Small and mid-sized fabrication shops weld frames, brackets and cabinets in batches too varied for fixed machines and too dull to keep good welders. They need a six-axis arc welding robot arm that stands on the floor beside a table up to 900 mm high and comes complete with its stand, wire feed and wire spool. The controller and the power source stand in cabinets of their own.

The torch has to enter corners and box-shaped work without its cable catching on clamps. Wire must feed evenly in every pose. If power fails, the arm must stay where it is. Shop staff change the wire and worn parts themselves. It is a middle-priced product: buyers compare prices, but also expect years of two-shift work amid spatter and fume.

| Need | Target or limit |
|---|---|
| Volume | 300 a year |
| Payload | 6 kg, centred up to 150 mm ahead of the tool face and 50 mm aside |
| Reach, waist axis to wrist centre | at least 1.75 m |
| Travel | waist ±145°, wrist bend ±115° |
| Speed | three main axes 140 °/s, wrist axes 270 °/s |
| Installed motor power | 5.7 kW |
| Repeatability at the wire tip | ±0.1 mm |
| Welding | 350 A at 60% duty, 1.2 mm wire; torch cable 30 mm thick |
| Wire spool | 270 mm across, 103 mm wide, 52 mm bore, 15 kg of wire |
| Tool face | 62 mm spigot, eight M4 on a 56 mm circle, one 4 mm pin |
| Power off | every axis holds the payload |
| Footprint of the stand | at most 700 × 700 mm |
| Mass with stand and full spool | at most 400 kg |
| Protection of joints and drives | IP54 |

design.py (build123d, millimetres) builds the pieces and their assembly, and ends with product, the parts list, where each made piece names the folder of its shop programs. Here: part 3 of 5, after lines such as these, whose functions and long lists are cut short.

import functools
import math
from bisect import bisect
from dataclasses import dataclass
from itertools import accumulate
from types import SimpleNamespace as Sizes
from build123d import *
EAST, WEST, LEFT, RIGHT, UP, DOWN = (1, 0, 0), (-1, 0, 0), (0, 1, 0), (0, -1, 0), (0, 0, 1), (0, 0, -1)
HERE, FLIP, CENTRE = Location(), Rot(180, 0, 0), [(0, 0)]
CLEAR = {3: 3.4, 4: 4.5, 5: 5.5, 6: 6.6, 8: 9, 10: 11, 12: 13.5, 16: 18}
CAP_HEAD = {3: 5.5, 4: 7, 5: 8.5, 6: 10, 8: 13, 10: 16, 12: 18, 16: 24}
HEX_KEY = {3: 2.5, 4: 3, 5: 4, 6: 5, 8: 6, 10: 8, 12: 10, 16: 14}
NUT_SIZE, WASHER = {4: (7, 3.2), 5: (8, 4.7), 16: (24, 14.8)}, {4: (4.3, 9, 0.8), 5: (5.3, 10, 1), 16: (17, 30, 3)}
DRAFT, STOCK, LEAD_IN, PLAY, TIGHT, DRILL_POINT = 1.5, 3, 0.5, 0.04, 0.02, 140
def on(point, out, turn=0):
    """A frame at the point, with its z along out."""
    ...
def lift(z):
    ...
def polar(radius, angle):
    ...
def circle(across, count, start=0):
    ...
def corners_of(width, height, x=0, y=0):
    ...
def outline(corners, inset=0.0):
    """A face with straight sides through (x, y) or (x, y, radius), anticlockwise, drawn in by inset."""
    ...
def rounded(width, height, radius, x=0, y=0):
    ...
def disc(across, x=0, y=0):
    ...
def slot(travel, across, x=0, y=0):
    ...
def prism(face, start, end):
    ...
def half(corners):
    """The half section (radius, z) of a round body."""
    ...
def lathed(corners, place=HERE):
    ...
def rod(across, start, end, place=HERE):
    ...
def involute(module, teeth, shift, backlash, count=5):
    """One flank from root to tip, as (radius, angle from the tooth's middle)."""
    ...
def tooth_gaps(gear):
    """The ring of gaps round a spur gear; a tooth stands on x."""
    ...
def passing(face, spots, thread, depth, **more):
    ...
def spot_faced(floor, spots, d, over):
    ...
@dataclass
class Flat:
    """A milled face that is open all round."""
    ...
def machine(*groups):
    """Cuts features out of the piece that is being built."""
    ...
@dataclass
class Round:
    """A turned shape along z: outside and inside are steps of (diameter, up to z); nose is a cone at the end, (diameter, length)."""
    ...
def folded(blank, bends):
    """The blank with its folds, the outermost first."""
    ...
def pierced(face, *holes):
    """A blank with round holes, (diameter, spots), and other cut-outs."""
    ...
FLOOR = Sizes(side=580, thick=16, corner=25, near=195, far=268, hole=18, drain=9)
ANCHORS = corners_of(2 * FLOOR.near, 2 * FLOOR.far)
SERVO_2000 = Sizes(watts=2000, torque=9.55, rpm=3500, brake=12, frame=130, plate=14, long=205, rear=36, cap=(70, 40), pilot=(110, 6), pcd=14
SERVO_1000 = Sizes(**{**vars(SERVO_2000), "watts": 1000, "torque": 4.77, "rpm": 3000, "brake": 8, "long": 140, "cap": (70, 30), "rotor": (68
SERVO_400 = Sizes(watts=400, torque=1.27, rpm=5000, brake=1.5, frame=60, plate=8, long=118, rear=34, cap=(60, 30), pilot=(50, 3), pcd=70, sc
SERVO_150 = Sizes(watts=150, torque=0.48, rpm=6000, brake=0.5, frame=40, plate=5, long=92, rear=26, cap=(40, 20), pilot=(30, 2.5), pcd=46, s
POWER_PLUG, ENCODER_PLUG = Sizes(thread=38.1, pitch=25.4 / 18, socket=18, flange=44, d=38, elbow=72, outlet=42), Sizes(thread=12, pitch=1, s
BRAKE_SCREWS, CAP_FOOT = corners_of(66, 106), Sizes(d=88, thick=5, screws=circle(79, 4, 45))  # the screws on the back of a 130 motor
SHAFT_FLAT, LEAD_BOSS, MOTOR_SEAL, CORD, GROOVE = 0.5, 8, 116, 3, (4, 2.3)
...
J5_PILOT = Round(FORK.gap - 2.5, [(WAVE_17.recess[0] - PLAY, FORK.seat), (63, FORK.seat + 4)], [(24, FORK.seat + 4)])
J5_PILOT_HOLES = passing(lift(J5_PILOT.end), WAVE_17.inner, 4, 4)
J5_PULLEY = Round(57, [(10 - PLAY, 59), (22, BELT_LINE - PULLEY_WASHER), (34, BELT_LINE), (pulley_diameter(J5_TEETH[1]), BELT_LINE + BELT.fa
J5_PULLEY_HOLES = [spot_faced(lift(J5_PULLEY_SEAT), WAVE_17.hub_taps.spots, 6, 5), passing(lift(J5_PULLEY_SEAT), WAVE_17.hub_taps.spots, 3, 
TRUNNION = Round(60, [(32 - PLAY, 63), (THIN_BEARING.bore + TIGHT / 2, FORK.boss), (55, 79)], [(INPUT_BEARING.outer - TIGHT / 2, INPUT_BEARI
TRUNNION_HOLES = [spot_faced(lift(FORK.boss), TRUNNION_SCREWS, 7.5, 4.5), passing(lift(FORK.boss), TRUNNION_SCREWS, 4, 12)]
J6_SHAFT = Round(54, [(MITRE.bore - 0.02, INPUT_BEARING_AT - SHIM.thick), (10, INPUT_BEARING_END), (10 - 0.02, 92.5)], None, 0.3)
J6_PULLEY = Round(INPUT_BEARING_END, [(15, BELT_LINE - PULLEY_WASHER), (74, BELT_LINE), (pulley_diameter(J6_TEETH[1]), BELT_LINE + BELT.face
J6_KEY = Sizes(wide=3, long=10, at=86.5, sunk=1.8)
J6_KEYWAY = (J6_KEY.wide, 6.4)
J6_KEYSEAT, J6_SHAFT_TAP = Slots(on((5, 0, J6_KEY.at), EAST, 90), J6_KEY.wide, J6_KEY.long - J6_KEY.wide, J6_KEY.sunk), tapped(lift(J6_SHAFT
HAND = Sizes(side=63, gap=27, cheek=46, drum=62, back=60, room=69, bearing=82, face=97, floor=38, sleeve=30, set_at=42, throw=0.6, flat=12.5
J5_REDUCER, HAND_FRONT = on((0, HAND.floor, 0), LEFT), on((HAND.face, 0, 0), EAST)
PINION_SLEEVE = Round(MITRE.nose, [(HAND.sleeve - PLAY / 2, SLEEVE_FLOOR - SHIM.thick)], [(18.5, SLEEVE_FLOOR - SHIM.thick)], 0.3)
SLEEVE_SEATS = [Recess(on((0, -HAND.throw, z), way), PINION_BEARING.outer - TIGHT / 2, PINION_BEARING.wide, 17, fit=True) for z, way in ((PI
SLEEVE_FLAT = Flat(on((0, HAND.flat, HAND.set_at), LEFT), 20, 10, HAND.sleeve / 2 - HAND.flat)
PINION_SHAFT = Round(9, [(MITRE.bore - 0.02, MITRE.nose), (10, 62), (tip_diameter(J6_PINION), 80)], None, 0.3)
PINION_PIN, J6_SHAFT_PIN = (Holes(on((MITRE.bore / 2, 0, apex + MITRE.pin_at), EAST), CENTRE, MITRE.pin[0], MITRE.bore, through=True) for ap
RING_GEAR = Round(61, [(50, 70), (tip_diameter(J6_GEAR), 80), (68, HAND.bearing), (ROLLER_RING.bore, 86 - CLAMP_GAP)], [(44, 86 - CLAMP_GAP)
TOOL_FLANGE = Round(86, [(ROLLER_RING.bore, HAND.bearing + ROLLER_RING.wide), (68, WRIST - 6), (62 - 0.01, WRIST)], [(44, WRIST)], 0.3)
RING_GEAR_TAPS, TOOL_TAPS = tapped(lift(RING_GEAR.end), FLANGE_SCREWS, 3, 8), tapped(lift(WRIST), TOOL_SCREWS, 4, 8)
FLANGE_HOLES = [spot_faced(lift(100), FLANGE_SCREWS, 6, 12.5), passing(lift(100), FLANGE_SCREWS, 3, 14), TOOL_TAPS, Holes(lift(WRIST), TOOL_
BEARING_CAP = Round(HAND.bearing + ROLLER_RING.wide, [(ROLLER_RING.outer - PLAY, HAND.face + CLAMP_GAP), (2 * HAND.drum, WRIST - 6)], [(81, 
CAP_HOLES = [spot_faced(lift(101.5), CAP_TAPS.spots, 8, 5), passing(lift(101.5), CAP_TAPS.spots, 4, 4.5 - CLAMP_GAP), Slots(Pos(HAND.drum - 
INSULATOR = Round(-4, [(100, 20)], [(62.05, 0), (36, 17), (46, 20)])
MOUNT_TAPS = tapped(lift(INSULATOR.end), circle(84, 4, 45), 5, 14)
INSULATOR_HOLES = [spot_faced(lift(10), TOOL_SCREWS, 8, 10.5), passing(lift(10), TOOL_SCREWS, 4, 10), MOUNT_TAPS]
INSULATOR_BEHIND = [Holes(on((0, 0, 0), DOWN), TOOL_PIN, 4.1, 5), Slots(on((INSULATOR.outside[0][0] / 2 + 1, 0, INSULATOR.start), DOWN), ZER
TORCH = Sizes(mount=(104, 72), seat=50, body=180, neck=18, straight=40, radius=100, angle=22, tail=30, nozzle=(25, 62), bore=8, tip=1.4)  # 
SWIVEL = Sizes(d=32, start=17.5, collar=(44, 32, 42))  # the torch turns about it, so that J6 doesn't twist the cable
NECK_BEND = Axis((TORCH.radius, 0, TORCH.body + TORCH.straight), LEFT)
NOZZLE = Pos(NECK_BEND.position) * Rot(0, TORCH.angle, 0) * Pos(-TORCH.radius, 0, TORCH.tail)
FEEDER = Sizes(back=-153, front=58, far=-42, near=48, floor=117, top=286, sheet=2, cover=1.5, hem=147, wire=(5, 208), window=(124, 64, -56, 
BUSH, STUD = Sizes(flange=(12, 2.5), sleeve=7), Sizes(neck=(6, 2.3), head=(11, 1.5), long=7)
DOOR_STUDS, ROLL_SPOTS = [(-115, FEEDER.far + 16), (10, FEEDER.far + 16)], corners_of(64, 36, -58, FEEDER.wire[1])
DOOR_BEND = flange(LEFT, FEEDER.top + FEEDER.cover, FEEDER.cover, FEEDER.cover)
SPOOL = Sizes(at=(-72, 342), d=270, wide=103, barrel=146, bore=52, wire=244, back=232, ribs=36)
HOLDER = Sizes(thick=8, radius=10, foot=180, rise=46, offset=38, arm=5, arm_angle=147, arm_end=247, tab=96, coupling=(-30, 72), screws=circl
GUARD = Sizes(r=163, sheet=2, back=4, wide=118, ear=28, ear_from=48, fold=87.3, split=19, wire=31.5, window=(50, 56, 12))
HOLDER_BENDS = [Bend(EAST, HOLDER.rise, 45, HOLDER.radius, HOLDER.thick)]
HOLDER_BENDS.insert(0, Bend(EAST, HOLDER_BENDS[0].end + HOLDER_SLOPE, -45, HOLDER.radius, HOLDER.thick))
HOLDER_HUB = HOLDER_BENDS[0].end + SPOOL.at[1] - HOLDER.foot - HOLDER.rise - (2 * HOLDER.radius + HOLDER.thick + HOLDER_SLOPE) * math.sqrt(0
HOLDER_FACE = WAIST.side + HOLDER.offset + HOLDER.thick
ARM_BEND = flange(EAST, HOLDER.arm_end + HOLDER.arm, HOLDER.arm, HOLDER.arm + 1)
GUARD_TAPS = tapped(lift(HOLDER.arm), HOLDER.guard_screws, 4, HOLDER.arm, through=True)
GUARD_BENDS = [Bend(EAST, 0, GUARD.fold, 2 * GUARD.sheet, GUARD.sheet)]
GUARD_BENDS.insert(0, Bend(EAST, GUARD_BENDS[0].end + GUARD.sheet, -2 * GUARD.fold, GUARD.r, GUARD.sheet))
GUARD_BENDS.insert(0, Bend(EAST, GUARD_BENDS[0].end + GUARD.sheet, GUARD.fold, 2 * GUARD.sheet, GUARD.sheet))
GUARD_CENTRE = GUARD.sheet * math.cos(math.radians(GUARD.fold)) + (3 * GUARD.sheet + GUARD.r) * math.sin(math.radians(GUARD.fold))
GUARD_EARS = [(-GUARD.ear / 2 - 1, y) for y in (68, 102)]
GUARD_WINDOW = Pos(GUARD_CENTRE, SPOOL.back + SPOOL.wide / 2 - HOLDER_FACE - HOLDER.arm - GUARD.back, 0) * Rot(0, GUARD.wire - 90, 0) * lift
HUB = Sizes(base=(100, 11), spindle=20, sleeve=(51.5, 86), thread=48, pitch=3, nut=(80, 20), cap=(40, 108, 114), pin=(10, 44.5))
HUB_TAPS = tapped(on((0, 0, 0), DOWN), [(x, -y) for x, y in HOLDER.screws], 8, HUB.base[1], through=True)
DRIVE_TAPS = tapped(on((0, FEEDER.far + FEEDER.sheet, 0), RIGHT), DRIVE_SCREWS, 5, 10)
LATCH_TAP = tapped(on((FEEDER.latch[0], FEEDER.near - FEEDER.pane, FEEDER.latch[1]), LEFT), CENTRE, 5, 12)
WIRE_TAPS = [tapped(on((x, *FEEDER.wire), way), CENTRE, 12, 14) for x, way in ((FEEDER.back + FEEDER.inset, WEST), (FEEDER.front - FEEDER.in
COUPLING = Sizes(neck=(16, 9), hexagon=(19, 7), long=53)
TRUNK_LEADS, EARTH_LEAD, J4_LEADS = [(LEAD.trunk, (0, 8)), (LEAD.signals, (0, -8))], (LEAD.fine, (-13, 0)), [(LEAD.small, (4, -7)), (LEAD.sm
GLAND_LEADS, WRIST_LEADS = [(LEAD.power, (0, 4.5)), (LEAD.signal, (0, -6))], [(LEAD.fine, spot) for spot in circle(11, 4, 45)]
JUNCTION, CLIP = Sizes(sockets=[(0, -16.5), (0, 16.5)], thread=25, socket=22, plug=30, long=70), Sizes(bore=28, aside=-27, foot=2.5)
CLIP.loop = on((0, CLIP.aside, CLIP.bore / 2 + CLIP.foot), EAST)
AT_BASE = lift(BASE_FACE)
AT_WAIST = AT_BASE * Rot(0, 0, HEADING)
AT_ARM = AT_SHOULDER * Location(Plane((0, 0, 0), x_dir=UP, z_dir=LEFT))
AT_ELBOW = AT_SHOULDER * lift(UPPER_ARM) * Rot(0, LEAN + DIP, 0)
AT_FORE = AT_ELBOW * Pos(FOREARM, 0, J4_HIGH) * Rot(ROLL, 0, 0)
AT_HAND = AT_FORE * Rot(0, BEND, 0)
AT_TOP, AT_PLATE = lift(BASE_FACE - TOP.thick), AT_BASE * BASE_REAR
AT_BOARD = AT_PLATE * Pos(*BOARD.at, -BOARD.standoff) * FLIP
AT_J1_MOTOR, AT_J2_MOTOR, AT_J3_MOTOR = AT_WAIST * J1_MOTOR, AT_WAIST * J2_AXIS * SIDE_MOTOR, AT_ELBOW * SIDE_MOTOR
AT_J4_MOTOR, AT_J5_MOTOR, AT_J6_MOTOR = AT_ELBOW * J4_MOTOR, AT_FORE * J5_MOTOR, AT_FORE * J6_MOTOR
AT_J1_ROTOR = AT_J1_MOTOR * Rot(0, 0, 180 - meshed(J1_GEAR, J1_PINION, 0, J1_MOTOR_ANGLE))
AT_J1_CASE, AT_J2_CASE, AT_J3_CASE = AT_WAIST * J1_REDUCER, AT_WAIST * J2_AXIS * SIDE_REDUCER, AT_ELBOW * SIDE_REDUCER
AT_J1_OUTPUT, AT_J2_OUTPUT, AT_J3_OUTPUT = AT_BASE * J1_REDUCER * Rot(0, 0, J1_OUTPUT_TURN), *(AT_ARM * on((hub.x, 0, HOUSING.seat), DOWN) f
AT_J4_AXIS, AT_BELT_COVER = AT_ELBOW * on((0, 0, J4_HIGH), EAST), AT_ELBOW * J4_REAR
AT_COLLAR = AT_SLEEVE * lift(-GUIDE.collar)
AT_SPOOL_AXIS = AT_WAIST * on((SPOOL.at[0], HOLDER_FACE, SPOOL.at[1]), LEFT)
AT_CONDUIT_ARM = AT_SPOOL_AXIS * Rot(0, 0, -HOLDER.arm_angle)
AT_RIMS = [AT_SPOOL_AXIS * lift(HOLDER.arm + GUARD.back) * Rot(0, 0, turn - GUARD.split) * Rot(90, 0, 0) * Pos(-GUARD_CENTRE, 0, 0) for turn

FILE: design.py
def feeder_cover_blank():
    reach = FEEDER.near + FEEDER.cover
    edge = DOOR_BEND.flat(reach - FEEDER.far)
    with BuildSketch() as window:
        add(outline(rounded(*FEEDER.window[:2], 4, *FEEDER.window[2:])))
        with Locations(FEEDER.latch):
            Circle(15, mode=Mode.SUBTRACT)
    r = STUD.neck[0] / 2 + 0.5
    slots = [corner for x, y in DOOR_STUDS[::-1] for end in [DOOR_BEND.flat(reach - y) - r - 1] for corner in ((x + r, edge, 2), (x + r, end, 3), (x - r, end, 3), (x - r, edge, 2))]
    return pierced(outline([(FEEDER.back, FEEDER.hem, 3), (FEEDER.front, FEEDER.hem, 3), (FEEDER.front, edge, 3), *slots, (FEEDER.back, edge, 3)]), window.face(), (CLEAR[5], [FEEDER.latch]))


def make_feeder_cover():
    blank = feeder_cover_blank()
    with BuildPart() as part:
        add(folded(blank, [DOOR_BEND]))
    return part.part


def window_blank():
    wide, high, x, z = FEEDER.window
    return pierced(outline(rounded(wide + 24, high + 24, 5, x, z)), (CLEAR[5], [FEEDER.latch]))


def make_feeder_window():
    with BuildPart() as part:
        extrude(window_blank(), FEEDER.pane)
    return part.part


def spool_bracket_blank():
    """x runs up the waist, y ahead."""
    start, y = HOLDER_BENDS[0].end + 3, SPOOL.at[0]
    corners = [(0, -48, 6), (start + 6, -48, 10), (start + 14, y - 48, 30), (HOLDER_HUB + 48, y - 48, 44), (HOLDER_HUB + 48, y + 48, 44), (start + 14, 48, 20), (0, 48, 6)]
    hub = [(AT_SPOOL_AXIS.inverse() * AT_CONDUIT_ARM * Pos(*spot)).position for spot in HOLDER.screws]
    return pierced(outline(corners), (CLEAR[10], [(BRACKET_TAPS.face.position.Z - HOLDER.foot, x) for x, _ in BRACKET_TAPS.spots]), (CLEAR[8], [(HOLDER_HUB - p.Y, y + p.X) for p in hub]))


def make_spool_bracket():
    with BuildPart() as part:
        add(folded(spool_bracket_blank(), HOLDER_BENDS))
    return part.part


def conduit_arm_blank():
    (low, high), end = HOLDER.edges, ARM_BEND.flat(HOLDER.tab)
    with BuildSketch() as sketch:
        Circle(HOLDER.disc)
        add(outline([(0, low), (end, low, 8), (end, high, 8), (0, high)]))
        split(bisect_by=Plane.YZ.offset(-HOLDER.heel))  # behind the spool the disc is cut short, so that the arm goes into the tumbler
        fillet(sketch.vertices().group_by(Axis.X)[0], 8)
    return pierced(sketch.face(), (CLEAR[8], HOLDER.screws), (12.5, [(ARM_BEND.flat(HOLDER.coupling[1]), HOLDER.coupling[0])]))


def make_conduit_arm():
    blank = conduit_arm_blank()
    with BuildPart() as part:
        add(folded(blank, [ARM_BEND]))
        machine(GUARD_TAPS)
    return part.part


def guard_back_blank():
    return pierced(disc(2 * (GUARD.r + GUARD.sheet + 1)), (102, CENTRE), (CLEAR[4], HOLDER.guard_screws))


def make_guard_back():
    with BuildPart() as part:
        extrude(guard_back_blank(), GUARD.back)
    return part.part


def guard_rim_blank():
    """Half of the rim, with an ear at each end."""
    span, notch = GUARD_BENDS[0].end, GUARD_BENDS[2].end + GUARD.sheet / 2
    left = [(-GUARD.ear, GUARD.wide, 4), (-GUARD.ear, GUARD.ear_from, 4), (notch, GUARD.ear_from), (notch, 0)]
    return pierced(outline(left + [(span - x, *rest) for x, *rest in left[::-1]]), (CLEAR[4], GUARD_EARS + [(span - x, y) for x, y in GUARD_EARS]))


def make_lower_guard_rim():
    with BuildPart() as part:
        add(folded(guard_rim_blank(), GUARD_BENDS))
    return part.part


def make_upper_guard_rim():
    with BuildPart() as part:
        add(folded(guard_rim_blank(), GUARD_BENDS))
        add(prism(outline(rounded(*GUARD.window)), -6, 6).moved(GUARD_WINDOW), mode=Mode.SUBTRACT)
    return part.part


# ================================================================ turned pieces, gears and pulleys
def grooves(teeth):
    """The grooves of a 5M pulley: a round bottom, flanks that open, and rounded tips."""
    bottom, low, high, end, _, tip = groove_side(teeth)
    side = [low, high, tip + (high + end - tip * 2).normalized() * BELT.tip, end, end + Vector(1, 0)]
    a, b = side, [Vector(p.X, -p.Y) for p in side]
    edges = [edge for p in (a, b) for edge in (Edge.make_line(p[0], p[1]), Edge.make_three_point_arc(*p[1:4]), Edge.make_line(p[3], p[4]))]
    groove = Face(Wire([*edges, Edge.make_three_point_arc(a[0], bottom, b[0]), Edge.make_line(a[4], b[4])]))
    return [groove.rotate(Axis.Z, 360 * k / teeth) for k in range(teeth)]


def cut(faces, start, end):
    """Cuts a profile along z through the piece that is being built."""
    add([prism(face, start, end) for face in (faces if isinstance(faces, list) else [faces])], mode=Mode.SUBTRACT)


def keyway(wide, reach):
    return outline(corners_of(reach, wide, reach / 2))


def make_j1_cable_tube():
    with BuildPart() as part:
        revolve(J1_TUBE.half(), Axis.Z)
        machine(J1_TUBE_HOLES)
    return part.part


def make_stop_core():
    with BuildPart() as part:
        revolve(STOP_CORE.half(), Axis.Z)
    return part.part


def make_j1_centre_gear():
    with BuildPart() as part:
        revolve(J1_GEAR_SHAPE.half(), Axis.Z)
        cut(tooth_gaps(J1_GEAR), J1_GEAR_SHAPE.start, J1_GEAR_SHAPE.outside[0][1])
        machine(J1_GEAR_HOLES)
    return part.part


def make_j1_pinion():
    with BuildPart() as part:
        revolve(J1_PINION_SHAPE.half(), Axis.Z)
        cut(tooth_gaps(J1_PINION), J1_PINION_SHAPE.outside[0][1], J1_PINION_SHAPE.end)
        cut(keyway(*MOTOR_KEYWAY), J1_PINION_SHAPE.start, J1_PINION_SHAPE.end)
        machine(J1_PINION_SCREW)
    return part.part


def make_j4_pulley():
    with BuildPart() as part:
        revolve(J4_PULLEY.half(), Axis.Z)
        cut(grooves(J4_TEETH[1]), J4_PULLEY.start, J4_PULLEY.start + BELT.face)
        machine(J4_PULLEY_HOLES)
    return part.part

def make_j4_motor_pulley():
    with BuildPart() as part:
        revolve(J4_MOTOR_PULLEY.half(), Axis.Z)
        cut(grooves(J4_TEETH[0]), J4_MOTOR_PULLEY.end - BELT.face, J4_MOTOR_PULLEY.end)
        machine(J4_MOTOR_PULLEY_SCREW)
    return part.part


def make_j4_sleeve():
    with BuildPart() as part:
        revolve(J4_SLEEVE.half(), Axis.Z)
        machine(SLEEVE_HOLES)
    return part.part


def make_wrist_motor_pulley():
    with BuildPart() as part:
        revolve(WRIST_MOTOR_PULLEY.half(), Axis.Z)
        cut(grooves(J5_TEETH[0]), WRIST_MOTOR_PULLEY.end - BELT.face, WRIST_MOTOR_PULLEY.end)
        machine(WRIST_MOTOR_PULLEY_SCREW)
    return part.part


def make_j5_pulley():
    with BuildPart() as part:
        revolve(J5_PULLEY.half(), Axis.Z)
        cut(grooves(J5_TEETH[1]), BELT_LINE, J5_PULLEY.end)
        machine(J5_PULLEY_HOLES)
    return part.part


def make_j5_pilot_ring():
    with BuildPart() as part:
        revolve(J5_PILOT.half(), Axis.Z)
        machine(J5_PILOT_HOLES)
    return part.part


def make_trunnion():
    with BuildPart() as part:
        revolve(TRUNNION.half(), Axis.Z)
        machine(TRUNNION_HOLES)
    return part.part


def make_j6_input_shaft():
    with BuildPart() as part:
        revolve(J6_SHAFT.half(), Axis.Z)
        machine(J6_SHAFT_PIN, J6_KEYSEAT, J6_SHAFT_TAP)
    return part.part


def make_j6_pulley():
    with BuildPart() as part:
        revolve(J6_PULLEY.half(), Axis.Z)
        cut(grooves(J6_TEETH[1]), BELT_LINE, J6_PULLEY.end)
        cut(keyway(*J6_KEYWAY), J6_PULLEY.start, J6_PULLEY.end)
    return part.part


def make_pinion_sleeve():
    with BuildPart() as part:
        revolve(PINION_SLEEVE.half(), Axis.Z)
        machine(SLEEVE_SEATS, SLEEVE_FLAT)
    return part.part


def make_j6_pinion_shaft():
    with BuildPart() as part:
        revolve(PINION_SHAFT.half(), Axis.Z)
        cut(tooth_gaps(J6_PINION), PINION_SLEEVE.end, PINION_SHAFT.end)
        machine(PINION_PIN)
    return part.part


def make_j6_ring_gear():
    with BuildPart() as part:
        revolve(RING_GEAR.half(), Axis.Z)
        cut(tooth_gaps(J6_GEAR), RING_GEAR.outside[0][1], RING_GEAR.outside[1][1])
        machine(RING_GEAR_TAPS)
    return part.part


def make_tool_flange():
    with BuildPart() as part:
        revolve(TOOL_FLANGE.half(), Axis.Z)
        machine(FLANGE_HOLES)
    return part.part


def make_bearing_cap():
    with BuildPart() as part:
        revolve(BEARING_CAP.half(), Axis.Z)
        machine(CAP_HOLES)
    return part.part


def make_insulating_disc():
    with BuildPart() as part:
        revolve(INSULATOR.half(), Axis.Z)
        machine(INSULATOR_HOLES, INSULATOR_BEHIND)
    return part.part


# ================================================================ bought pieces
def turned(corners):
    with BuildPart() as part:
        revolve(half(corners), Axis.Z)
    return part.part


def ring(bore, across, start, end):
    return turned([(bore / 2, start), (across / 2, start), (across / 2, end), (bore / 2, end)])


def hexagon(across_flats):
    return outline(circle(across_flats / math.cos(math.radians(30)), 6))


@functools.cache
def standard(kind, d, length=0):
    """Screws, nuts, washers and pins, to their standards."""
    r, tip = d / 2, min(0.12 * d, 0.6)
    shank = [(0, -length), (r - tip, -length), (r, tip - length), (r, 0)]
    with BuildPart() as part:
        if kind == "ISO4762":
            revolve(half([*shank, (CAP_HEAD[d] / 2, 0), (CAP_HEAD[d] / 2, 0.9 * d), (CAP_HEAD[d] / 2 - 0.09 * d, d), (0, d)]), Axis.Z)
            cut(hexagon(HEX_KEY[d]), 0.45 * d, d)
        elif kind == "ISO7380":
            revolve(half([*shank, (0.95 * d, 0), (0.95 * d, 0.08 * d), (0.86 * d, 0.22 * d), (0.38 * d, 0.55 * d), (0, 0.55 * d)]), Axis.Z)
            cut(hexagon(0.6 * d), 0.2 * d, d)
        elif kind == "ISO4026":
            revolve(half([*shank, (0, 0)]), Axis.Z)
            cut(hexagon(r), -0.6 * d, 0)
        elif kind in ("ISO4032", "ISO4035"):
            flats, high = NUT_SIZE[d] if kind == "ISO4032" else (1.5 * d, r)
            extrude(pierced(hexagon(flats), (d, CENTRE)), high)
            revolve(half([(0, 0), (flats / 2, 0), (0.6 * flats, 0.08 * flats), (0.6 * flats, high - 0.08 * flats), (flats / 2, high), (0, high)]), Axis.Z, mode=Mode.INTERSECT)
        elif kind == "ISO7089":
            bore, across, thick = WASHER[d]
            extrude(pierced(disc(across), (bore, CENTRE)), thick)
        elif kind == "ISO2338":
            revolve(half([(0, 0), (0.8 * r, 0), (r, 0.1 * d), (r, length - 0.1 * d), (0.8 * r, length), (0, length)]), Axis.Z)
        elif kind == "STANDOFF":
            extrude(pierced(disc(4.2), (d, CENTRE)), length)
        else:
            Torus((d + length) / 2, length / 2)
    return part.part


def face_groove(across, z):
    return lathed(corners_of(GROOVE[0], 2 * GROOVE[1], across / 2, z))


def servo_section(servo, ribs=False):
    """The frame, with its corners cut away for the screws."""
    a, n, w = servo.frame / 2, servo.pcd / 2 * math.sqrt(0.5) - CAP_HEAD[servo.screw] / 2 - 1.5, servo.frame / 60
    flutes = [p for y in (-0.55 * n, 0.55 * n) for p in ((a, y - 2 * w), (a - w, y - w), (a - w, y + w), (a, y + 2 * w))] if ribs else []
    side = [(a, -n, w), *flutes, (a, n, w), (n, n, CAP_HEAD[servo.screw] / 2 + 1.5)]
    return outline([(*tuple(Vector(x, y).rotate(Axis.Z, turn))[:2], *r) for turn in range(0, 360, 90) for x, y, *r in side])


def screw_heads(spots, d, floor, high):
    """The socket heads of a bought unit's own screws, on its back."""
    head = prism(disc(CAP_HEAD[d]), floor - high, floor).cut(prism(hexagon(HEX_KEY[d]), floor - high, floor - high / 2))
    return [head.moved(Pos(*spot)) for spot in spots]


def rotor_span(servo):
    return -servo.plate - 4 - servo.rotor[1], -servo.plate - 4


@functools.cache
def make_stator(watts):
    servo = SERVOS[watts]
    low, high = rotor_span(servo)
    with BuildPart() as part:
        extrude(outline(rounded(servo.frame, servo.frame, servo.frame / 14)), -servo.plate)
        add(prism(servo_section(servo, True), servo.rear - servo.long, -servo.plate))
        add(rod(servo.pilot[0] - PLAY, 0, servo.pilot[1]))
        if servo.key:
            add(rod(POWER_PLUG.thread, -2, POWER_PLUG.socket, servo.power))
            add(prism(outline(rounded(POWER_PLUG.flange, POWER_PLUG.flange, 4)), -2, 3).moved(servo.power))
            add(face_groove(MOTOR_SEAL, 0), mode=Mode.SUBTRACT)
        else:
            add(prism(outline(rounded(0.3 * servo.frame, 0.25 * servo.frame, 2)), -2, LEAD_BOSS).moved(servo.power))
        add([rod(servo.shaft[0] + 0.1, -servo.long, 10), rod(servo.rotor[0] + 1, low - 0.05, high + 0.05)], mode=Mode.SUBTRACT)
        machine(servo.holes)
    return part.part


@functools.cache
def make_rotor(watts):
    servo = SERVOS[watts]
    (d, out), (low, high), end = servo.shaft, rotor_span(servo), -servo.long - servo.cap[1] / 2
    with BuildPart() as part:
        revolve(half([(0, end), (d / 2, end), (d / 2, low), (servo.rotor[0] / 2, low), (servo.rotor[0] / 2, high), (d / 2, high), (d / 2, out - LEAD_IN), (d / 2 - LEAD_IN, out), (0, out)]), Axis.Z)
        if servo.key:
            extrude(slot(24, servo.key[0]).moved(on((0, 0, out - 18), EAST, 90)), d / 2 + servo.key[1])
        else:
            machine(Flat(on((d / 2 - SHAFT_FLAT, 0, out / 2 + 3), EAST), d, out - 4, SHAFT_FLAT))
        machine(servo.tip_tap)
    return part.part


@functools.cache
def make_brake(watts):
    servo = SERVOS[watts]
    with BuildPart() as part:
        add(prism(pierced(servo_section(servo), (servo.shaft[0] + 0.1, CENTRE)), -servo.long, servo.rear - servo.long))
        chamfer(part.faces().sort_by(Axis.Z)[0].outer_wire().edges(), servo.frame / 100)
        if servo.key:
            cut([disc(CAP_HEAD[5] + 2, *spot) for spot in BRAKE_SCREWS], -servo.long, 4 - servo.long)
            add(screw_heads(BRAKE_SCREWS, 5, 4 - servo.long, 5))
    return part.part


@functools.cache
def make_encoder(watts):
    servo = SERVOS[watts]
    across, deep = servo.cap
    with BuildPart() as part:
        add(prism(disc(across) if servo.key else servo_section(servo), -servo.long - deep, -servo.long))
        if servo.key:
            fillet(part.edges().sort_by(Axis.Z)[0], 4)
            add(rod(CAP_FOOT.d, -servo.long - CAP_FOOT.thick, -servo.long))
            add(screw_heads(CAP_FOOT.screws, 3, -servo.long - CAP_FOOT.thick, 3))
            add(rod(ENCODER_PLUG.thread, -2, ENCODER_PLUG.socket, servo.signal))
        else:
            add(prism(outline(rounded(0.3 * servo.frame, 0.25 * servo.frame, 2)), -2, LEAD_BOSS).moved(servo.signal))
        add(rod(servo.shaft[0] + 0.1, -servo.long - deep / 2 - 1, -servo.long), mode=Mode.SUBTRACT)
    return part.part


@functools.cache
def make_power_plug():
    r, elbow = POWER_PLUG.d / 2, on((0, 0, POWER_PLUG.elbow), RIGHT)
    with BuildPart() as part:
        revolve(half([(POWER_PLUG.thread / 2, 5), (r + 3, 5), (r + 3, 30), (r - 1, 30), (r - 1, 38), (r + 1, 38), (r + 1, 50), (r - 1, 50), (r - 1, POWER_PLUG.elbow), (0, POWER_PLUG.elbow), (0, POWER_PLUG.socket), (POWER_PLUG.thread / 2, POWER_PLUG.socket)]), Axis.Z)
        add(lathed([(0, -r), (r, -r, 8), (r, 23), (r + 1.5, 23), (r + 1.5, 35), (r - 6, 35), (r - 9, POWER_PLUG.outlet), (0, POWER_PLUG.outlet)], elbow))
    return part.part


@functools.cache
def make_encoder_plug():
    r, thread, end = ENCODER_PLUG.d / 2, ENCODER_PLUG.thread / 2, ENCODER_PLUG.long
    return turned([(thread, 2), (r, 2), (r, 14), (r - 1, 14), (r - 1, end - 10), (4.5, end), (0, end), (0, ENCODER_PLUG.socket), (thread, ENCODER_PLUG.socket)])


def make_reducer_case(rv):
    bore, (pilot, back), (flange, thick), (wide, deep) = rv.output[0] / 2 + 0.05, rv.pilot, rv.flange, GROOVE
    r = (pilot - rv.play) / 2
    with BuildPart() as part:
        revolve(half([(bore, -back), (r - 1, -back), (r, 1 - back), (r, -8 - wide / 2), (r - deep, -8 - wide / 2), (r - deep, wide / 2 - 8), (r, wide / 2 - 8), (r, 0), (flange / 2, 0), (flange / 2, thick),
                      (r, thick), (r, rv.neck), (bore, rv.neck), (bore, 16), (bore - 10, 16), (bore - 10, -4), (bore, -4)]), Axis.Z)
        machine(rv.holes)
    return part.part


def make_reducer_output(rv):
    r, end, back, bore = rv.output[0] / 2, rv.output[1], 1 - rv.pilot[1], rv.bore / 2
    fit = r - rv.play / 2
    room = [(bore, 10.05), (bore + 10.05, 10.05), (bore + 10.05, -0.05), (bore, -0.05)]
    with BuildPart() as part:
        revolve(half([(bore, back), (r, back), (r, -4.05), (r - 10, -4.05), (r - 10, 16.05), (r, 16.05), (r, rv.neck), (fit, rv.neck), (fit, end - LEAD_IN), (fit - LEAD_IN, end), (bore, end), *room]), Axis.Z)
        add(face_groove(rv.seal, end), mode=Mode.SUBTRACT)
        if rv is RV_100C:
            cut(disc(INPUT_HUB.d + 0.1), back, 16.05 - INPUT_HUB.top)
        machine(rv.taps)
    return part.part


def make_reducer_hub():
    bore, r, top = INPUT_HUB.bore / 2, RV_100C.bore / 2 - 0.05, -INPUT_HUB.top
    with BuildPart() as part:
        revolve(half([(bore, top), ((INPUT_HUB.d - PLAY) / 2, top), ((INPUT_HUB.d - PLAY) / 2, top + 16), (r, top + 16), (r, 0), (r + 10, 0), (r + 10, 10), (r, 10), (r, 30), (bore, 30)]), Axis.Z)
        machine(INPUT_HUB_TAPS)
    return part.part


def make_input_gear():
    r, bore, tip = INPUT_GEAR.d / 2, SERVO_2000.shaft[0] / 2, SERVO_2000.shaft[1] - HOUSING.face + HOUSING.seat
    with BuildPart() as part:
        revolve(half([(bore + LEAD_IN, INPUT_GEAR.start), (r, INPUT_GEAR.start), (r, 0), (r + 10, 0), (r + 10, 10), (r, 10), (r, INPUT_GEAR.end), (CLEAR[6] / 2, INPUT_GEAR.end), (CLEAR[6] / 2, tip), (bore, tip), (bore, INPUT_GEAR.start + LEAD_IN)]), Axis.Z)
        cut(keyway(*MOTOR_KEYWAY), INPUT_GEAR.start, tip)
    return part.part


def make_wave_output(wave):
    r, race, (pilot, out), (across, wide) = wave.hub[0] / 2 + 0.05, wave.fixed[0] / 2 + 0.05, wave.pilot, wave.ring
    with BuildPart() as part:
        revolve(half([(r, -out), (pilot / 2 - 0.6, -out), ((pilot - PLAY) / 2, 0.6 - out), ((pilot - PLAY) / 2, 0), (across / 2, 0), (across / 2, wide), (race, wide), (race, wide - 4), (race + 2, wide - 4), (race + 2, 7), (race, 7), (race, 3), (r, 3)]), Axis.Z)
        machine(wave.holes)
    return part.part


def make_wave_fixed(wave):
    r, race, end, (recess, deep), wide = wave.hub[0] / 2 + 0.05, (wave.fixed[0] - PLAY) / 2, wave.fixed[1], wave.recess, wave.ring[1]
    with BuildPart() as part:
        revolve(half([(r, 3.1), (race, 3.1), (race, 7.05), (race + 2, 7.05), (race + 2, wide - 4.05), (race, wide - 4.05), (race, end - LEAD_IN), (race - LEAD_IN, end), (recess / 2, end), (recess / 2, end - deep), (r, end - deep),
                      (r, wide + 0.05), (wave.cam / 2 + 0.05, wide + 0.05), (wave.cam / 2 + 0.05, 5.95), (r, 5.95)]), Axis.Z)
        machine(wave.taps)
    return part.part


def make_wave_generator(wave):
    r, end, wide = (wave.hub[0] - PLAY) / 2, wave.hub[1], wave.ring[1]
    with BuildPart() as part:
        revolve(half([(wave.bore / 2, -wave.pilot[1]), (r, -wave.pilot[1]), (r, 6), (wave.cam / 2, 6), (wave.cam / 2, wide), (r, wide), (r, end - 0.3), (r - 0.3, end), (wave.bore / 2, end)]), Axis.Z)
        machine(wave.hub_taps)
    return part.part


@functools.cache
def make_mitre_gear():
    """z runs from the apex of the pitch cones to the hub."""
    cone, side = MITRE.module * MITRE.teeth / math.sqrt(2), math.sqrt(0.5)
    inner, bore, hub = 1 - MITRE.face / cone, MITRE.bore / 2, MITRE.hub / 2
    tip, heel = (((cone + h) * side, (cone - h) * side) for h in (MITRE.module, -1.8 * MITRE.module))
    flank = involute(MITRE.module, MITRE.teeth / side, 0, MITRE.backlash, 4)
    gap = [polar(r + (0.3 if k == len(flank) - 1 else 0), 180 * side / MITRE.teeth - a) for k, (r, a) in enumerate(flank)]
    points = [Vector(x * side, y, 2 * cone * side - x * side) for x, y in gap + [(x, -y) for x, y in gap[::-1]]]
    wedge = Solid.make_loft([Wire.make_polygon([p * size for p in points]) for size in (inner - 0.05, 1.05)], ruled=True)
    with BuildPart() as part:
        revolve(half([(bore, heel[1] * inner), (heel[0] * inner, heel[1] * inner), (tip[0] * inner, tip[1] * inner), tip, heel, (hub, heel[1]), (hub, MITRE.back), (6.3, MITRE.back), (6.3, MITRE.nose), (bore, MITRE.nose)]), Axis.Z)
        add([wedge.rotate(Axis.Z, 360 * (k + 0.5) / MITRE.teeth) for k in range(MITRE.teeth)], mode=Mode.SUBTRACT)
        machine(MITRE_PIN)
    return part.part


def belt_loop(small, large, span):
    angle = math.degrees(math.acos((small - large) / span))
    (x0, y0), (x1, y1) = polar(small, angle), polar(large, angle)
    return Face(Wire([Edge.make_three_point_arc((x0, y0), (-small, 0), (x0, -y0)), Edge.make_line((x0, -y0), (span + x1, -y1)),
                      Edge.make_three_point_arc((span + x1, -y1), (span + large, 0), (span + x1, y1)), Edge.make_line((span + x1, y1), (x0, y0))]))


def make_belt(teeth, motor, driven, middle):
    """A belt from the motor's pulley to the axis through the driven point, in the motor's frame."""
    to = (motor.inverse() * Pos(driven)).position
    span, (small, large) = math.hypot(to.X, to.Y), (pulley_diameter(z) / 2 + 0.02 for z in teeth)
    band = pierced(belt_loop(small + BELT.back, large + BELT.back, span), belt_loop(small, large, span)).rotate(Axis.Z, math.degrees(math.atan2(to.Y, to.X)))
    with BuildPart() as part:
        add(prism(band, middle - BELT.wide / 2, middle + BELT.wide / 2))
    return part.part


def raceway(bearing, play):
    r, middle, reach = bearing.split / 2 + play, bearing.wide / 2, bearing.wide / 5 - play
    return [(r, middle - reach), (r - 1, middle - reach), (r - 1, middle + reach), (r, middle + reach)] if bearing in (CENTRE_BEARING, THIN_BEARING) else []


def make_inner_ring(bearing):
    bore, split = bearing.bore / 2, bearing.split / 2
    return turned([(bore, 0), (split, 0), *raceway(bearing, 0), (split, bearing.wide), (bore, bearing.wide)])


def make_outer_ring(bearing):
    """With the shields and the rolling elements, which stand back from its faces."""
    split, outer, wide = bearing.split, bearing.outer, bearing.wide
    r, band = split / 2 + 0.05, 0.42 * split + 0.08 * outer + 0.25 * (outer - split)
    return turned([(r, 0.3), (band, 0.3), (band, 0), (outer / 2, 0), (outer / 2, wide), (band, wide), (band, wide - 0.3), (r, wide - 0.3), *raceway(bearing, 0.05)[::-1]])


def make_lip_seal(shaft, housing, wide):
    r, out = shaft / 2, housing / 2
    return turned([(r + 0.6, 0), (out, 0), (out, wide), (out - 1.2, wide), (out - 1.2, 1.4), (r + 2, 1.4), (r + 1.6, wide - 0.6), (r + 0.6, wide - 0.6), (r, wide - 1.4), (r, wide - 1.8)])


def make_grommet(hole, grip, leads):
    """For leads of (diameter, spot), with a barb behind the sheet."""
    r, barb = hole / 2, 0.8
    with BuildPart() as part:
        revolve(half([(0, -grip - 4), (r - 1, -grip - 4), (r + barb, -grip - 1), (r + barb, -grip), (r, -grip), (r, 0), (r + 5, 0), (r + 5, 5, 3), (0, 5)]), Axis.Z)
        cut([disc(d + 0.4, *spot) for d, spot in leads], -grip - 5, 6)
    return part.part


def make_buffer():
    bore = J1_STOP.core / 2 + 0.05
    return turned([(bore, 0), (J1_STOP.d / 2, 0), (J1_STOP.d / 2, J1_STOP.high, 3), (bore, J1_STOP.high)])


def make_stud_buffer(stop):
    r, long = stop.stud / 2, 1.2 * stop.stud
    return turned([(0, -long), (r - 0.6, -long), (r, 0.6 - long), (r, 0), (stop.d / 2, 0), (stop.d / 2, 3), (stop.tip / 2, stop.high, 3), (0, stop.high)])


@functools.cache
def make_grease_plug(d=10):
    r = d / 2
    with BuildPart() as part:
        revolve(half([(0, -8), (r - 0.6, -8), (r, -7.4), (r, 0), (r + 2, 0), (r + 2, 3), (0, 3)]), Axis.Z)
        cut(hexagon(r), -2, 3)
    return part.part


def make_edge_bush(bore, flange):
    """It lines the mouth of a bore that cables move in."""
    r, inner = bore / 2 + 0.02, bore / 2 - 2
    return turned([(inner, -12), (r - 0.5, -12), (r, -11), (r, 0), (flange / 2, 0), (flange / 2, 3), (inner, 3, 2.8)])


def make_base_socket(socket):
    body, (long, wide) = socket.long - 20, socket.cut
    with BuildPart() as part:
        extrude(pierced(outline(rounded(socket.long, SOCKET.wide, 4)), (CLEAR[4], corners_of(*socket.ears))), SOCKET.flange)
        add(prism(outline(rounded(body, SOCKET.wide, 4)), SOCKET.flange, SOCKET.high))
        add(prism(outline(rounded(long - 1, wide - 1, 2)), -SOCKET.back, 0))
        for way in (-1, 1):
            grip, pivot = way * (socket.long / 2 + 2), way * (body / 2 - 10)
            add(rod(8, -SOCKET.levers / 2, SOCKET.levers / 2, on((pivot, 0, 13), LEFT)))
            add([prism(outline(rounded(abs(grip - pivot) + 4, 3, 1, (grip + pivot) / 2, y)), 10, SOCKET.high - 2) for y in (2 - SOCKET.levers / 2, SOCKET.levers / 2 - 2)])
            add(prism(outline(rounded(3, SOCKET.levers - 3, 1, grip)), 16, SOCKET.high + 4))
        cut(outline(rounded(body - 7, SOCKET.wide - 7, 2)), 18, SOCKET.high)
    return part.part


def make_panel_fitting(thread, head, high, bore, passage=0):
    with BuildPart() as part:
        revolve(half([(passage / 2, -17), (thread / 2 - 0.6, -17), (thread / 2, -16.4), (thread / 2, 0), (head / 2, 0), (head / 2, high, 1.5), (bore / 2, high), (bore / 2, 2), (passage / 2, 2)]), Axis.Z)
    return part.part


def make_junction():
    """A flange with a coded socket for each trunk."""
    with BuildPart() as part:
        extrude(pierced(disc(66), (CLEAR[4], JUNCTION_TAPS.spots)), 4)
        add(rod(ELBOW.way_d - 2, -14, 0))
        add([rod(JUNCTION.thread, 4, JUNCTION.socket, Pos(*spot)) for spot in JUNCTION.sockets])
    return part.part


def make_trunk_plug():
    r, thread, end = JUNCTION.plug / 2, JUNCTION.thread / 2, JUNCTION.long
    return turned([(thread, 10), (r, 10), (r, 30), (r - 2, 30), (r - 2, end - 12), (r - 5, end), (0, end), (0, JUNCTION.socket), (thread, JUNCTION.socket)])


def make_cable_plug(across, long, leads):
    with BuildPart() as part:
        extrude(pierced(disc(across), *((d + 0.4, [spot]) for d, spot in leads)), long)
    return part.part


def make_gland():
    with BuildPart() as part:
        revolve(half([(0, -8), (15.4, -8), (16, -7.4), (16, 0), (17, 0), (17, 22, 5), (0, 22)]), Axis.Z)
        extrude(hexagon(36), 5)
        cut([disc(d + 0.4, *spot) for d, spot in GLAND_LEADS], -8, 22)
    return part.part


def make_flat_gland():
    with BuildPart() as part:
        revolve(half([(0, -10), (15.4, -10), (16, -9.4), (16, 0), (26, 0), (26, 6, 4), (0, 6)]), Axis.Z)
        cut([disc(d + 0.4, *spot) for d, spot in J4_LEADS], -10, 6)
    return part.part


@functools.cache
def make_cable_clip():
    """Its loop lies along x, beside the screw."""
    with BuildPart() as part:
        extrude(pierced(outline(rounded(20, 10 - CLIP.aside, 4, 0, CLIP.aside / 2 + 5)), (CLEAR[8], CENTRE)), CLIP.foot)
        add(rod(CLIP.bore + 2 * CLIP.foot, -10, 10, CLIP.loop))
        add(rod(CLIP.bore, -10, 10, CLIP.loop), mode=Mode.SUBTRACT)
    return part.part


def make_feed_drive():
    """Gear motor, wire guides and pressure arms, in the elbow's frame."""
    back, (y, z) = FEEDER.far + FEEDER.sheet, FEEDER.wire
    across = on((0, 0, 0), RIGHT)
    block = lambda x0, x1, z0, z1, front, r=3: prism(outline(rounded(x1 - x0, z1 - z0, r, (x0 + x1) / 2, (z0 + z1) / 2)), -front, -back).moved(across)
    with BuildPart() as part:
        add([block(-134, 34, 157, 262, -6, 6), block(0, 34, 148, 180, 26)])
        add([block(x0, x1, z - 12, z + 12, y + 12) for x0, x1 in ((FEEDER.back + FEEDER.inset, -114), (-66, -50), (-2, FEEDER.front - FEEDER.inset))])
        add([block(x0, x1, z + 37, z + 48, y + 12) for x0, x1 in ((-124, -62), (-54, 8))])
        add([rod(14, z + 12, z + 66, Pos(x, y + 2, 0)) for x in (-126, 10)])
        add([lathed([(0, back - y), (5, back - y), (5, 3), (8, 3), (8, 11, 2), (0, 11)], on((x, y, high), LEFT)) for x, high in ROLL_SPOTS])
        add(rod(12, FEEDER.far + 30 - LATCH_TAP.face.position.Y, 0, LATCH_TAP.face))
        add(rod(3, FEEDER.back, FEEDER.front, on((0, y, z), EAST)), mode=Mode.SUBTRACT)
        machine(DRIVE_TAPS, LATCH_TAP, WIRE_TAPS)
    return part.part


@functools.cache
def make_feed_roll():
    return turned([(5, -11), (17.5, -11), (17.5, -0.6), (17, 0), (17.5, 0.6), (17.5, 5), (13, 5), (13, 3), (5, 3)])


@functools.cache
def make_bush():
    (across, thick), r = BUSH.flange, BUSH.sleeve / 2
    return turned([(2.6, -FEEDER.sheet), (r, -FEEDER.sheet), (r, 0), (across / 2, 0), (across / 2, thick), (2.6, thick)])


def make_wire_bush():
    """It keeps the live fitting off the feeder's case; z = 0 is the drive's end."""
    bore, r, end = COUPLING.neck[0] / 2 + 0.2, FEEDER.hole / 2 - 0.2, COUPLING.neck[1] - 0.3
    return turned([(bore, 0), (r, 0), (r, FEEDER.inset), (r + 5, FEEDER.inset), (r + 5, end), (bore, end)])


@functools.cache
def make_cover_stud():
    (neck, high), (head, thick) = STUD.neck, STUD.head
    with BuildPart() as part:
        revolve(half([(0, -STUD.long), (1.6, -STUD.long), (2, 0.4 - STUD.long), (2, 0), (neck / 2, 0), (neck / 2, high), (head / 2, high), (head / 2, high + thick, 1), (0, high + thick)]), Axis.Z)
        cut(hexagon(2.5), high - 0.5, high + thick)
    return part.part


def make_inching_button():
    return turned([(0, -16), (5.4, -16), (6, -15.4), (6, 0), (8.5, 0), (8.5, 4, 1), (5.5, 4), (5.5, 10, 1.5), (0, 10)])


def make_thumb_screw():
    return turned([(0, -12), (2, -12), (2.5, -11.5), (2.5, 0), (5, 0), (5, 3), (8, 3), (8, 9, 2), (0, 9)])


@functools.cache
def make_coupling(sleeve):
    (neck, high), (flats, thick) = COUPLING.neck, COUPLING.hexagon
    with BuildPart() as part:
        revolve(half([(1.5, -6), (4.5, -12), (5.4, -12), (6, -11.4), (6, 0), (neck / 2, 0), (neck / 2, high + thick), (sleeve / 2, high + thick), (sleeve / 2, COUPLING.long, 2), (1.5, COUPLING.long)]), Axis.Z)
        add(prism(pierced(hexagon(flats), (3, CENTRE)), high, high + thick))
    return part.part


def make_spindle():
    (base, thick), r, (cap, under, top) = HUB.base, HUB.spindle / 2, HUB.cap
    with BuildPart() as part:
        revolve(half([(0, 0), (base / 2, 0), (base / 2, thick), (r, thick), (r, under), (cap / 2, under), (cap / 2, top, 3), (0, top)]), Axis.Z)
        machine(HUB_TAPS)
    return part.part


def make_spool_hub():
    r, low, seat, (sleeve, step) = HUB.spindle / 2 + 0.05, HUB.base[1] + 0.05, SPOOL.back - HOLDER_FACE - HOLDER.arm, HUB.sleeve
    with BuildPart() as part:
        revolve(half([(r, low), (HUB.base[0] / 2, low), (HUB.base[0] / 2, seat), (sleeve / 2, seat), (sleeve / 2, step - 2), (HUB.thread / 2, step - 1), (HUB.thread / 2, HUB.cap[1] - 0.05), (r, HUB.cap[1] - 0.05)]), Axis.Z)
        add(rod(HUB.pin[0], seat, seat + 14, Pos(HUB.pin[1], 0, 0)))
    return part.part


def make_hub_nut():
    across, high = HUB.nut
    with BuildPart() as part:
        extrude(pierced(outline([(*polar(across / 2 + 4 if k % 2 else 27, 30 * k), 7) for k in range(12)]), (HUB.thread, CENTRE)), high)
    return part.part


def make_spool():
    r, barrel, bore, front, tube = SPOOL.d / 2, SPOOL.barrel / 2, SPOOL.bore / 2, SPOOL.wide - 3, HUB.sleeve[1] + HOLDER_FACE + HOLDER.arm - SPOOL.back
    with BuildPart() as part:
        revolve(half([(bore, 0), (r, 0), (r, 4), (barrel, 4), (barrel, front - 4), (r, front - 4), (r, SPOOL.wide), (r - 3, SPOOL.wide), (r - 3, front), (barrel, front), (barrel, SPOOL.wide), (barrel - 4, SPOOL.wide),
                      (barrel - 4, 4), (bore + 4, 4), (bore + 4, tube), (bore, tube)]), Axis.Z)
        with BuildSketch(Plane.XY.offset(front)), PolarLocations((r + barrel - 3) / 2, SPOOL.ribs):
            Rectangle(r - barrel, 2.5)
        extrude(amount=2)
        with BuildSketch(Plane.XY.offset(4)), PolarLocations((bore + barrel) / 2, 6, 30):
            Rectangle(barrel - bore - 4, 3)
        extrude(amount=tube - 8)
        cut(disc(HUB.pin[0] + 1, HUB.pin[1]), 0, 4)
    return part.part


def swivel_line(play):
    r, (collar, low, high) = SWIVEL.d / 2 - play, SWIVEL.collar
    return [(r, TORCH.seat - play), (r, high - play), (collar / 2 - play, high - play), (collar / 2 - play, low + play), (r, low + play), (r, SWIVEL.start)]


def make_torch_swivel():
    """The cable's end of the rotary coupling, which passes current, gas, wire and the sensor's pair."""
    return turned([(TORCH.bore / 2, TORCH.seat - 0.05), (TORCH.bore / 2, SWIVEL.start), *swivel_line(0.05)[::-1]])


def make_torch_mount():
    """With the shock sensor; z is the flange's."""
    (across, long), start = TORCH.mount, INSULATOR.end
    end = start + long
    with BuildPart() as part:
        revolve(half([(22.95, SWIVEL.start), (22.95, start), (across / 2, start), (across / 2, end - 3), (across / 2 - 3, end), (TORCH.bore / 2, end), (TORCH.bore / 2, TORCH.seat), *swivel_line(0)]), Axis.Z)
        machine(spot_faced(lift(TORCH.seat), MOUNT_TAPS.spots, 10, end - TORCH.seat + 1), passing(lift(TORCH.seat), MOUNT_TAPS.spots, 5, TORCH.seat - start))
    return part.part


def make_torch_body():
    start = INSULATOR.end + TORCH.mount[1]
    return turned([(TORCH.bore / 2, start), (31, start), (31, start + 30, 6), (20, start + 56, 10), (20, TORCH.body, 4), (TORCH.bore / 2, TORCH.body)])


def make_torch_neck():
    """Wire and gas share the bore; the gas leaves by the diffuser's cross holes, the wire by the contact tip."""
    knee, wall, end = Plane.XY.offset(TORCH.body + TORCH.straight), pierced(disc(TORCH.neck), (TORCH.bore, CENTRE)), TORCH.nozzle[1] - 2
    with BuildPart() as part:
        extrude(knee * wall, -TORCH.straight)
        revolve(knee * wall, NECK_BEND, TORCH.angle)
        add(lathed([(TORCH.bore / 2, -TORCH.tail), (TORCH.neck / 2, -TORCH.tail), (TORCH.neck / 2, 16), (6, 16), (6, 32), (4, 34), (4, end - 8), (2, end),
                    (TORCH.tip / 2, end), (TORCH.tip / 2, 32), (TORCH.bore / 2, 30)], NOZZLE))
        add([rod(4, -7, 7, NOZZLE * on((0, 0, z), way)) for z, way in ((20, EAST), (26, LEFT))], mode=Mode.SUBTRACT)
    return part.part


def make_nozzle():
    r, long = TORCH.nozzle[0] / 2, TORCH.nozzle[1]
    return turned([(TORCH.neck / 2, 0), (r, 0), (r, long - 22), (9.5, long), (8, long), (10.5, long - 22), (10.5, 16), (TORCH.neck / 2, 16)])


@functools.cache
def make_spring_pin():
    d, long = MITRE.pin
    return turned([(0.3 * d, -long / 2), (0.45 * d, -long / 2), (d / 2, 0.5 - long / 2), (d / 2, long / 2 - 0.5), (0.45 * d, long / 2), (0.3 * d, long / 2)])


def make_key():
    with BuildPart() as part:
        add(prism(slot(J6_KEY.long - J6_KEY.wide, J6_KEY.wide), -J6_KEY.sunk, J6_KEY.wide - J6_KEY.sunk))
    return part.part


def make_sealing_cap():
    r = HAND.sleeve / 2
    return turned([(0, 0), (r, 0), (r, 5), (r - 0.6, 6), (r - 2, 6), (r - 2, 2), (0, 2)])


def make_diamond_pin():
    """Its head is relieved toward the round dowel, so that the two pins need no exact distance"""
    with BuildPart() as part:
        revolve(Round(-15, [(12 + TIGHT, 0), (12 - PLAY, 15)]).half(), Axis.Z)
        with BuildSketch():
            Circle(7)
            Polygon((0, -7.2), (4.5, 0), (0, 7.2), (-4.5, 0), align=None, mode=Mode.SUBTRACT)
        extrude(amount=15, mode=Mode.SUBTRACT)
    return part.part


def make_anchor():
    """What stands above the floor."""
    return turned([(0, 0), (8, 0), (8, 37), (7.4, 38), (0, 38)])


# ================================================================ standard parts: what, on which body, and where
@dataclass
class Stock:
    body: str
    kind: str
    d: float
    length: float
    places: list

    @property
    def name(self):
        size = f"{self.d:g}" + (f"x{self.length:g}" if self.length else "")
        return f"{self.kind} {size}" if self.kind in ("ISO2338", "ORING") else f"{self.kind} M{size}"


def at(frame, holes, height=0):
    return [frame * seat for seat in holes.seats(height)]


def at_spots(frame, spots, height=0):
    return [frame * Pos(x, y, height) for x, y in spots]


def o_ring(body, across, place):
    return Stock(body, "ORING", across - CORD, CORD, [place])


CAP, BUTTON, SET, NUT, THIN_NUT, PLAIN, DOWEL = "ISO4762", "ISO7380", "ISO4026", "ISO4032", "ISO4035", "ISO7089", "ISO2338"
SUNK, BEHIND_PLATE = GROOVE[1] / 2, AT_PLATE * FLIP

AT_J4_REDUCER, AT_J5_REDUCER = AT_FORE * FORE_ROOT, AT_HAND * J5_REDUCER
EAR_SEATS = [seat for x in (0, 2 * GUARD_CENTRE) for seat in at_spots(AT_RIMS[0], [(x + (u if x == 0 else -u), y) for u, y in GUARD_EARS])]
# Cap screws are class 12.9; set screws, and all screws in turning parts, go in with thread lock.
STOCK_PARTS = {
    "Anchor washer": Stock("frame", PLAIN, 16, 0, at_spots(HERE, ANCHORS, FLOOR.thick)),
    "Anchor nut": Stock("frame", NUT, 16, 0, at_spots(HERE, ANCHORS, FLOOR.thick + WASHER[16][2])),
    "Base dowel": Stock("frame", DOWEL, 12, 30, at_spots(AT_BASE, BASE_DOWELS[:1], -15)),
    "Base washer": Stock("frame", PLAIN, 16, 0, at_spots(AT_BASE, BASE_BOLTS, BOLT_SEAT)),
    "Base bolt": Stock("frame", CAP, 16, 50, at_spots(AT_BASE, BASE_BOLTS, BOLT_SEAT + WASHER[16][2])),
    "Connector plate screw": Stock("frame", BUTTON, 5, 12, at(AT_BASE, PLATE_TAPS, PLATE.thick)),
    "Socket screw": Stock("frame", CAP, 4, 8, at_spots(AT_PLATE, PLUG_SCREWS, PLATE.thick + SOCKET.flange)),
    "Earth screw": Stock("frame", CAP, 5, 10, at_spots(AT_PLATE, [PLATE.earth], PLATE.thick)),
    "Earth nut": Stock("frame", NUT, 5, 0, [AT_PLATE * Pos(*PLATE.earth) * FLIP]),
    "Base earth screw": Stock("frame", CAP, 5, 8, at(AT_BASE, EARTH_TAP)),
    "Base plug": Stock("frame", SET, 8, 8, at(AT_BASE, BASE_HOLDS)),
    "Standoff": Stock("frame", "STANDOFF", 3, PLATE.thick + BOARD.standoff, [place * FLIP for place in at_spots(AT_PLATE, BOARD_POSTS, PLATE.thick)]),
    "Board screw": Stock("frame", BUTTON, 3, 8, at_spots(AT_BOARD, BOARD.holes, BOARD.thick)),
    "Cable tube screw": Stock("frame", CAP, 5, 12, at(AT_BASE, TUBE_TAPS, J1_TUBE.outside[0][1])),
    "J1 tube O-ring": Stock("frame", "ORING", 62, THIN_CORD, [AT_BASE * BASE_UNDER * lift(-THIN_GROOVE[1] / 2)]),
    "J1 output screw": Stock("frame", CAP, 12, 40, at(AT_BASE, J1_OUTPUT_HOLES)),
    "J1 output O-ring": o_ring("frame", RV_100C.seal, AT_J1_OUTPUT * lift(RV_100C.output[1] - SUNK)),
    "Post screw": Stock("waist", CAP, 8, 70, at(AT_WAIST, POST_TAP, CLIP_POST.high + CLIP.foot)),
    "Waist earth screw": Stock("waist", CAP, 5, 6, at(AT_WAIST, WAIST_EARTH)),
    "Arm earth screw": Stock("upper arm", CAP, 5, 8, at(AT_ARM, ARM_EARTH)),
    "J1 case O-ring": o_ring("waist", RV_100C.pilot[0] - 2, AT_J1_CASE * lift(-8)),
    "J1 case screw": Stock("waist", CAP, 10, 35, at(AT_J1_CASE, RV_100C.holes)),
    "Centre gear screw": Stock("J1 input", CAP, 5, 16, at(AT_WAIST, J1_GEAR_HOLES[1])),
    "J1 pinion set screw": Stock("J1 rotor", SET, 6, 6, at(AT_J1_ROTOR, J1_PINION_SCREW, -1)),
    "J1 motor O-ring": o_ring("waist", MOTOR_SEAL, AT_J1_MOTOR * lift(-SUNK)),
    "J1 motor screw": Stock("waist", CAP, 8, 25, at(AT_WAIST, J1_MOTOR_TAPS, SERVO_2000.plate)),
    "J2 case O-ring": o_ring("waist", RV_100N.pilot[0] - 2, AT_J2_CASE * lift(-8)),
    "J2 case screw": Stock("waist", CAP, 8, 35, at(AT_J2_CASE, RV_100N.holes)),
    "J2 motor O-ring": o_ring("waist", MOTOR_SEAL, AT_J2_MOTOR * lift(-SUNK)),
    "J2 motor screw": Stock("waist", CAP, 8, 25, at(AT_WAIST, J2_MOTOR_TAPS, SERVO_2000.plate)),
    "J2 draw screw": Stock("J2 rotor", CAP, 6, 40, [AT_J2_MOTOR * lift(HOUSING.face - HOUSING.seat + INPUT_GEAR.end)]),
    "J2 output O-ring": o_ring("upper arm", RV_100N.seal, AT_J2_OUTPUT * lift(RV_100N.output[1] - SUNK)),
    "J2 output screw": Stock("upper arm", CAP, 12, 40, at(AT_ARM, J2_HUB.seats)),
    "J3 output O-ring": o_ring("upper arm", RV_42N.seal, AT_J3_OUTPUT * lift(RV_42N.output[1] - SUNK)),
    "J3 output screw": Stock("upper arm", CAP, 10, 40, at(AT_ARM, J3_HUB.seats)),
    "Hub cover screw": Stock("upper arm", BUTTON, 5, 10, at(AT_ARM, J2_HUB.taps, ARM.cover) + at(AT_ARM, J3_HUB.taps, ARM.cover)),
    "Clip screw": Stock("upper arm", CAP, 8, 12, at(AT_ARM, CLAMP_TAPS, CLIP.foot)),
    "J3 case O-ring": o_ring("elbow", RV_42N.pilot[0] - 2, AT_J3_CASE * lift(-8)),
    "J3 case screw": Stock("elbow", CAP, 6, 30, at(AT_J3_CASE, RV_42N.holes)),
    "J3 motor O-ring": o_ring("elbow", MOTOR_SEAL, AT_J3_MOTOR * lift(-SUNK)),
    "J3 motor screw": Stock("elbow", CAP, 8, 25, at(AT_ELBOW, J3_MOTOR_TAPS, SERVO_1000.plate)),
    "J3 draw screw": Stock("J3 rotor", CAP, 6, 40, [AT_J3_MOTOR * lift(HOUSING.face - HOUSING.seat + INPUT_GEAR.end)]),
    "Junction screw": Stock("elbow", CAP, 4, 10, at(AT_ELBOW, JUNCTION_TAPS, 4)),
    "J4 motor screw": Stock("elbow", CAP, 5, 16, at(AT_ELBOW, J4_MOTOR_HOLES, THICK_WASHER[2])),
    "J4 motor set screw": Stock("J4 rotor", SET, 4, 8, at(AT_J4_MOTOR, J4_MOTOR_PULLEY_SCREW, -1.5)),
    "J4 motor end screw": Stock("J4 rotor", BUTTON, 5, 12, at(AT_J4_MOTOR, SERVO_400.tip_tap, PULLEY_WASHER)),
    "J4 pulley screw": Stock("J4 input", CAP, 4, 12, at(AT_J4_AXIS, J4_PULLEY_HOLES)),
    "J4 wall screw": Stock("elbow", CAP, 6, 25, at(AT_ELBOW, J4_WALL_HOLES)),
    "J4 cover screw": Stock("elbow", BUTTON, 3, 10, at(AT_ELBOW, BELT_COVER_TAPS, ELBOW.cover)),
    "Sleeve screw with thread lock": Stock("elbow", BUTTON, 3, 16, at(AT_COLLAR, COLLAR_HOLES)),
    "Collar set screw": Stock("elbow", SET, 4, 16, [place for tap in COLLAR_TAPS for place in at(AT_COLLAR, tap, -1)]),
    "J4 output screw": Stock("forearm", CAP, 6, 35, at(AT_J4_REDUCER, WAVE_40.holes)),
    "J5 motor screw": Stock("forearm", CAP, 4, 10, at_spots(AT_J5_MOTOR * FLIP, [(x, -y) for x, y in MOTOR_PLATE.motor], SERVO_150.plate)),
    "J6 motor screw": Stock("forearm", CAP, 4, 10, at_spots(AT_J6_MOTOR * FLIP, [(x, -y) for x, y in MOTOR_PLATE.motor], SERVO_150.plate)),
    "J5 plate screw": Stock("forearm", CAP, 4, 10, at(AT_FORE, J5_PLATE_TAPS, MOTOR_PLATE.thick)),
    "J6 plate screw": Stock("forearm", CAP, 4, 10, at(AT_FORE, J6_PLATE_TAPS, MOTOR_PLATE.thick)),
    "J5 motor set screw": Stock("J5 rotor", SET, 3, 6, at(AT_J5_MOTOR, WRIST_MOTOR_PULLEY_SCREW, -0.5)),
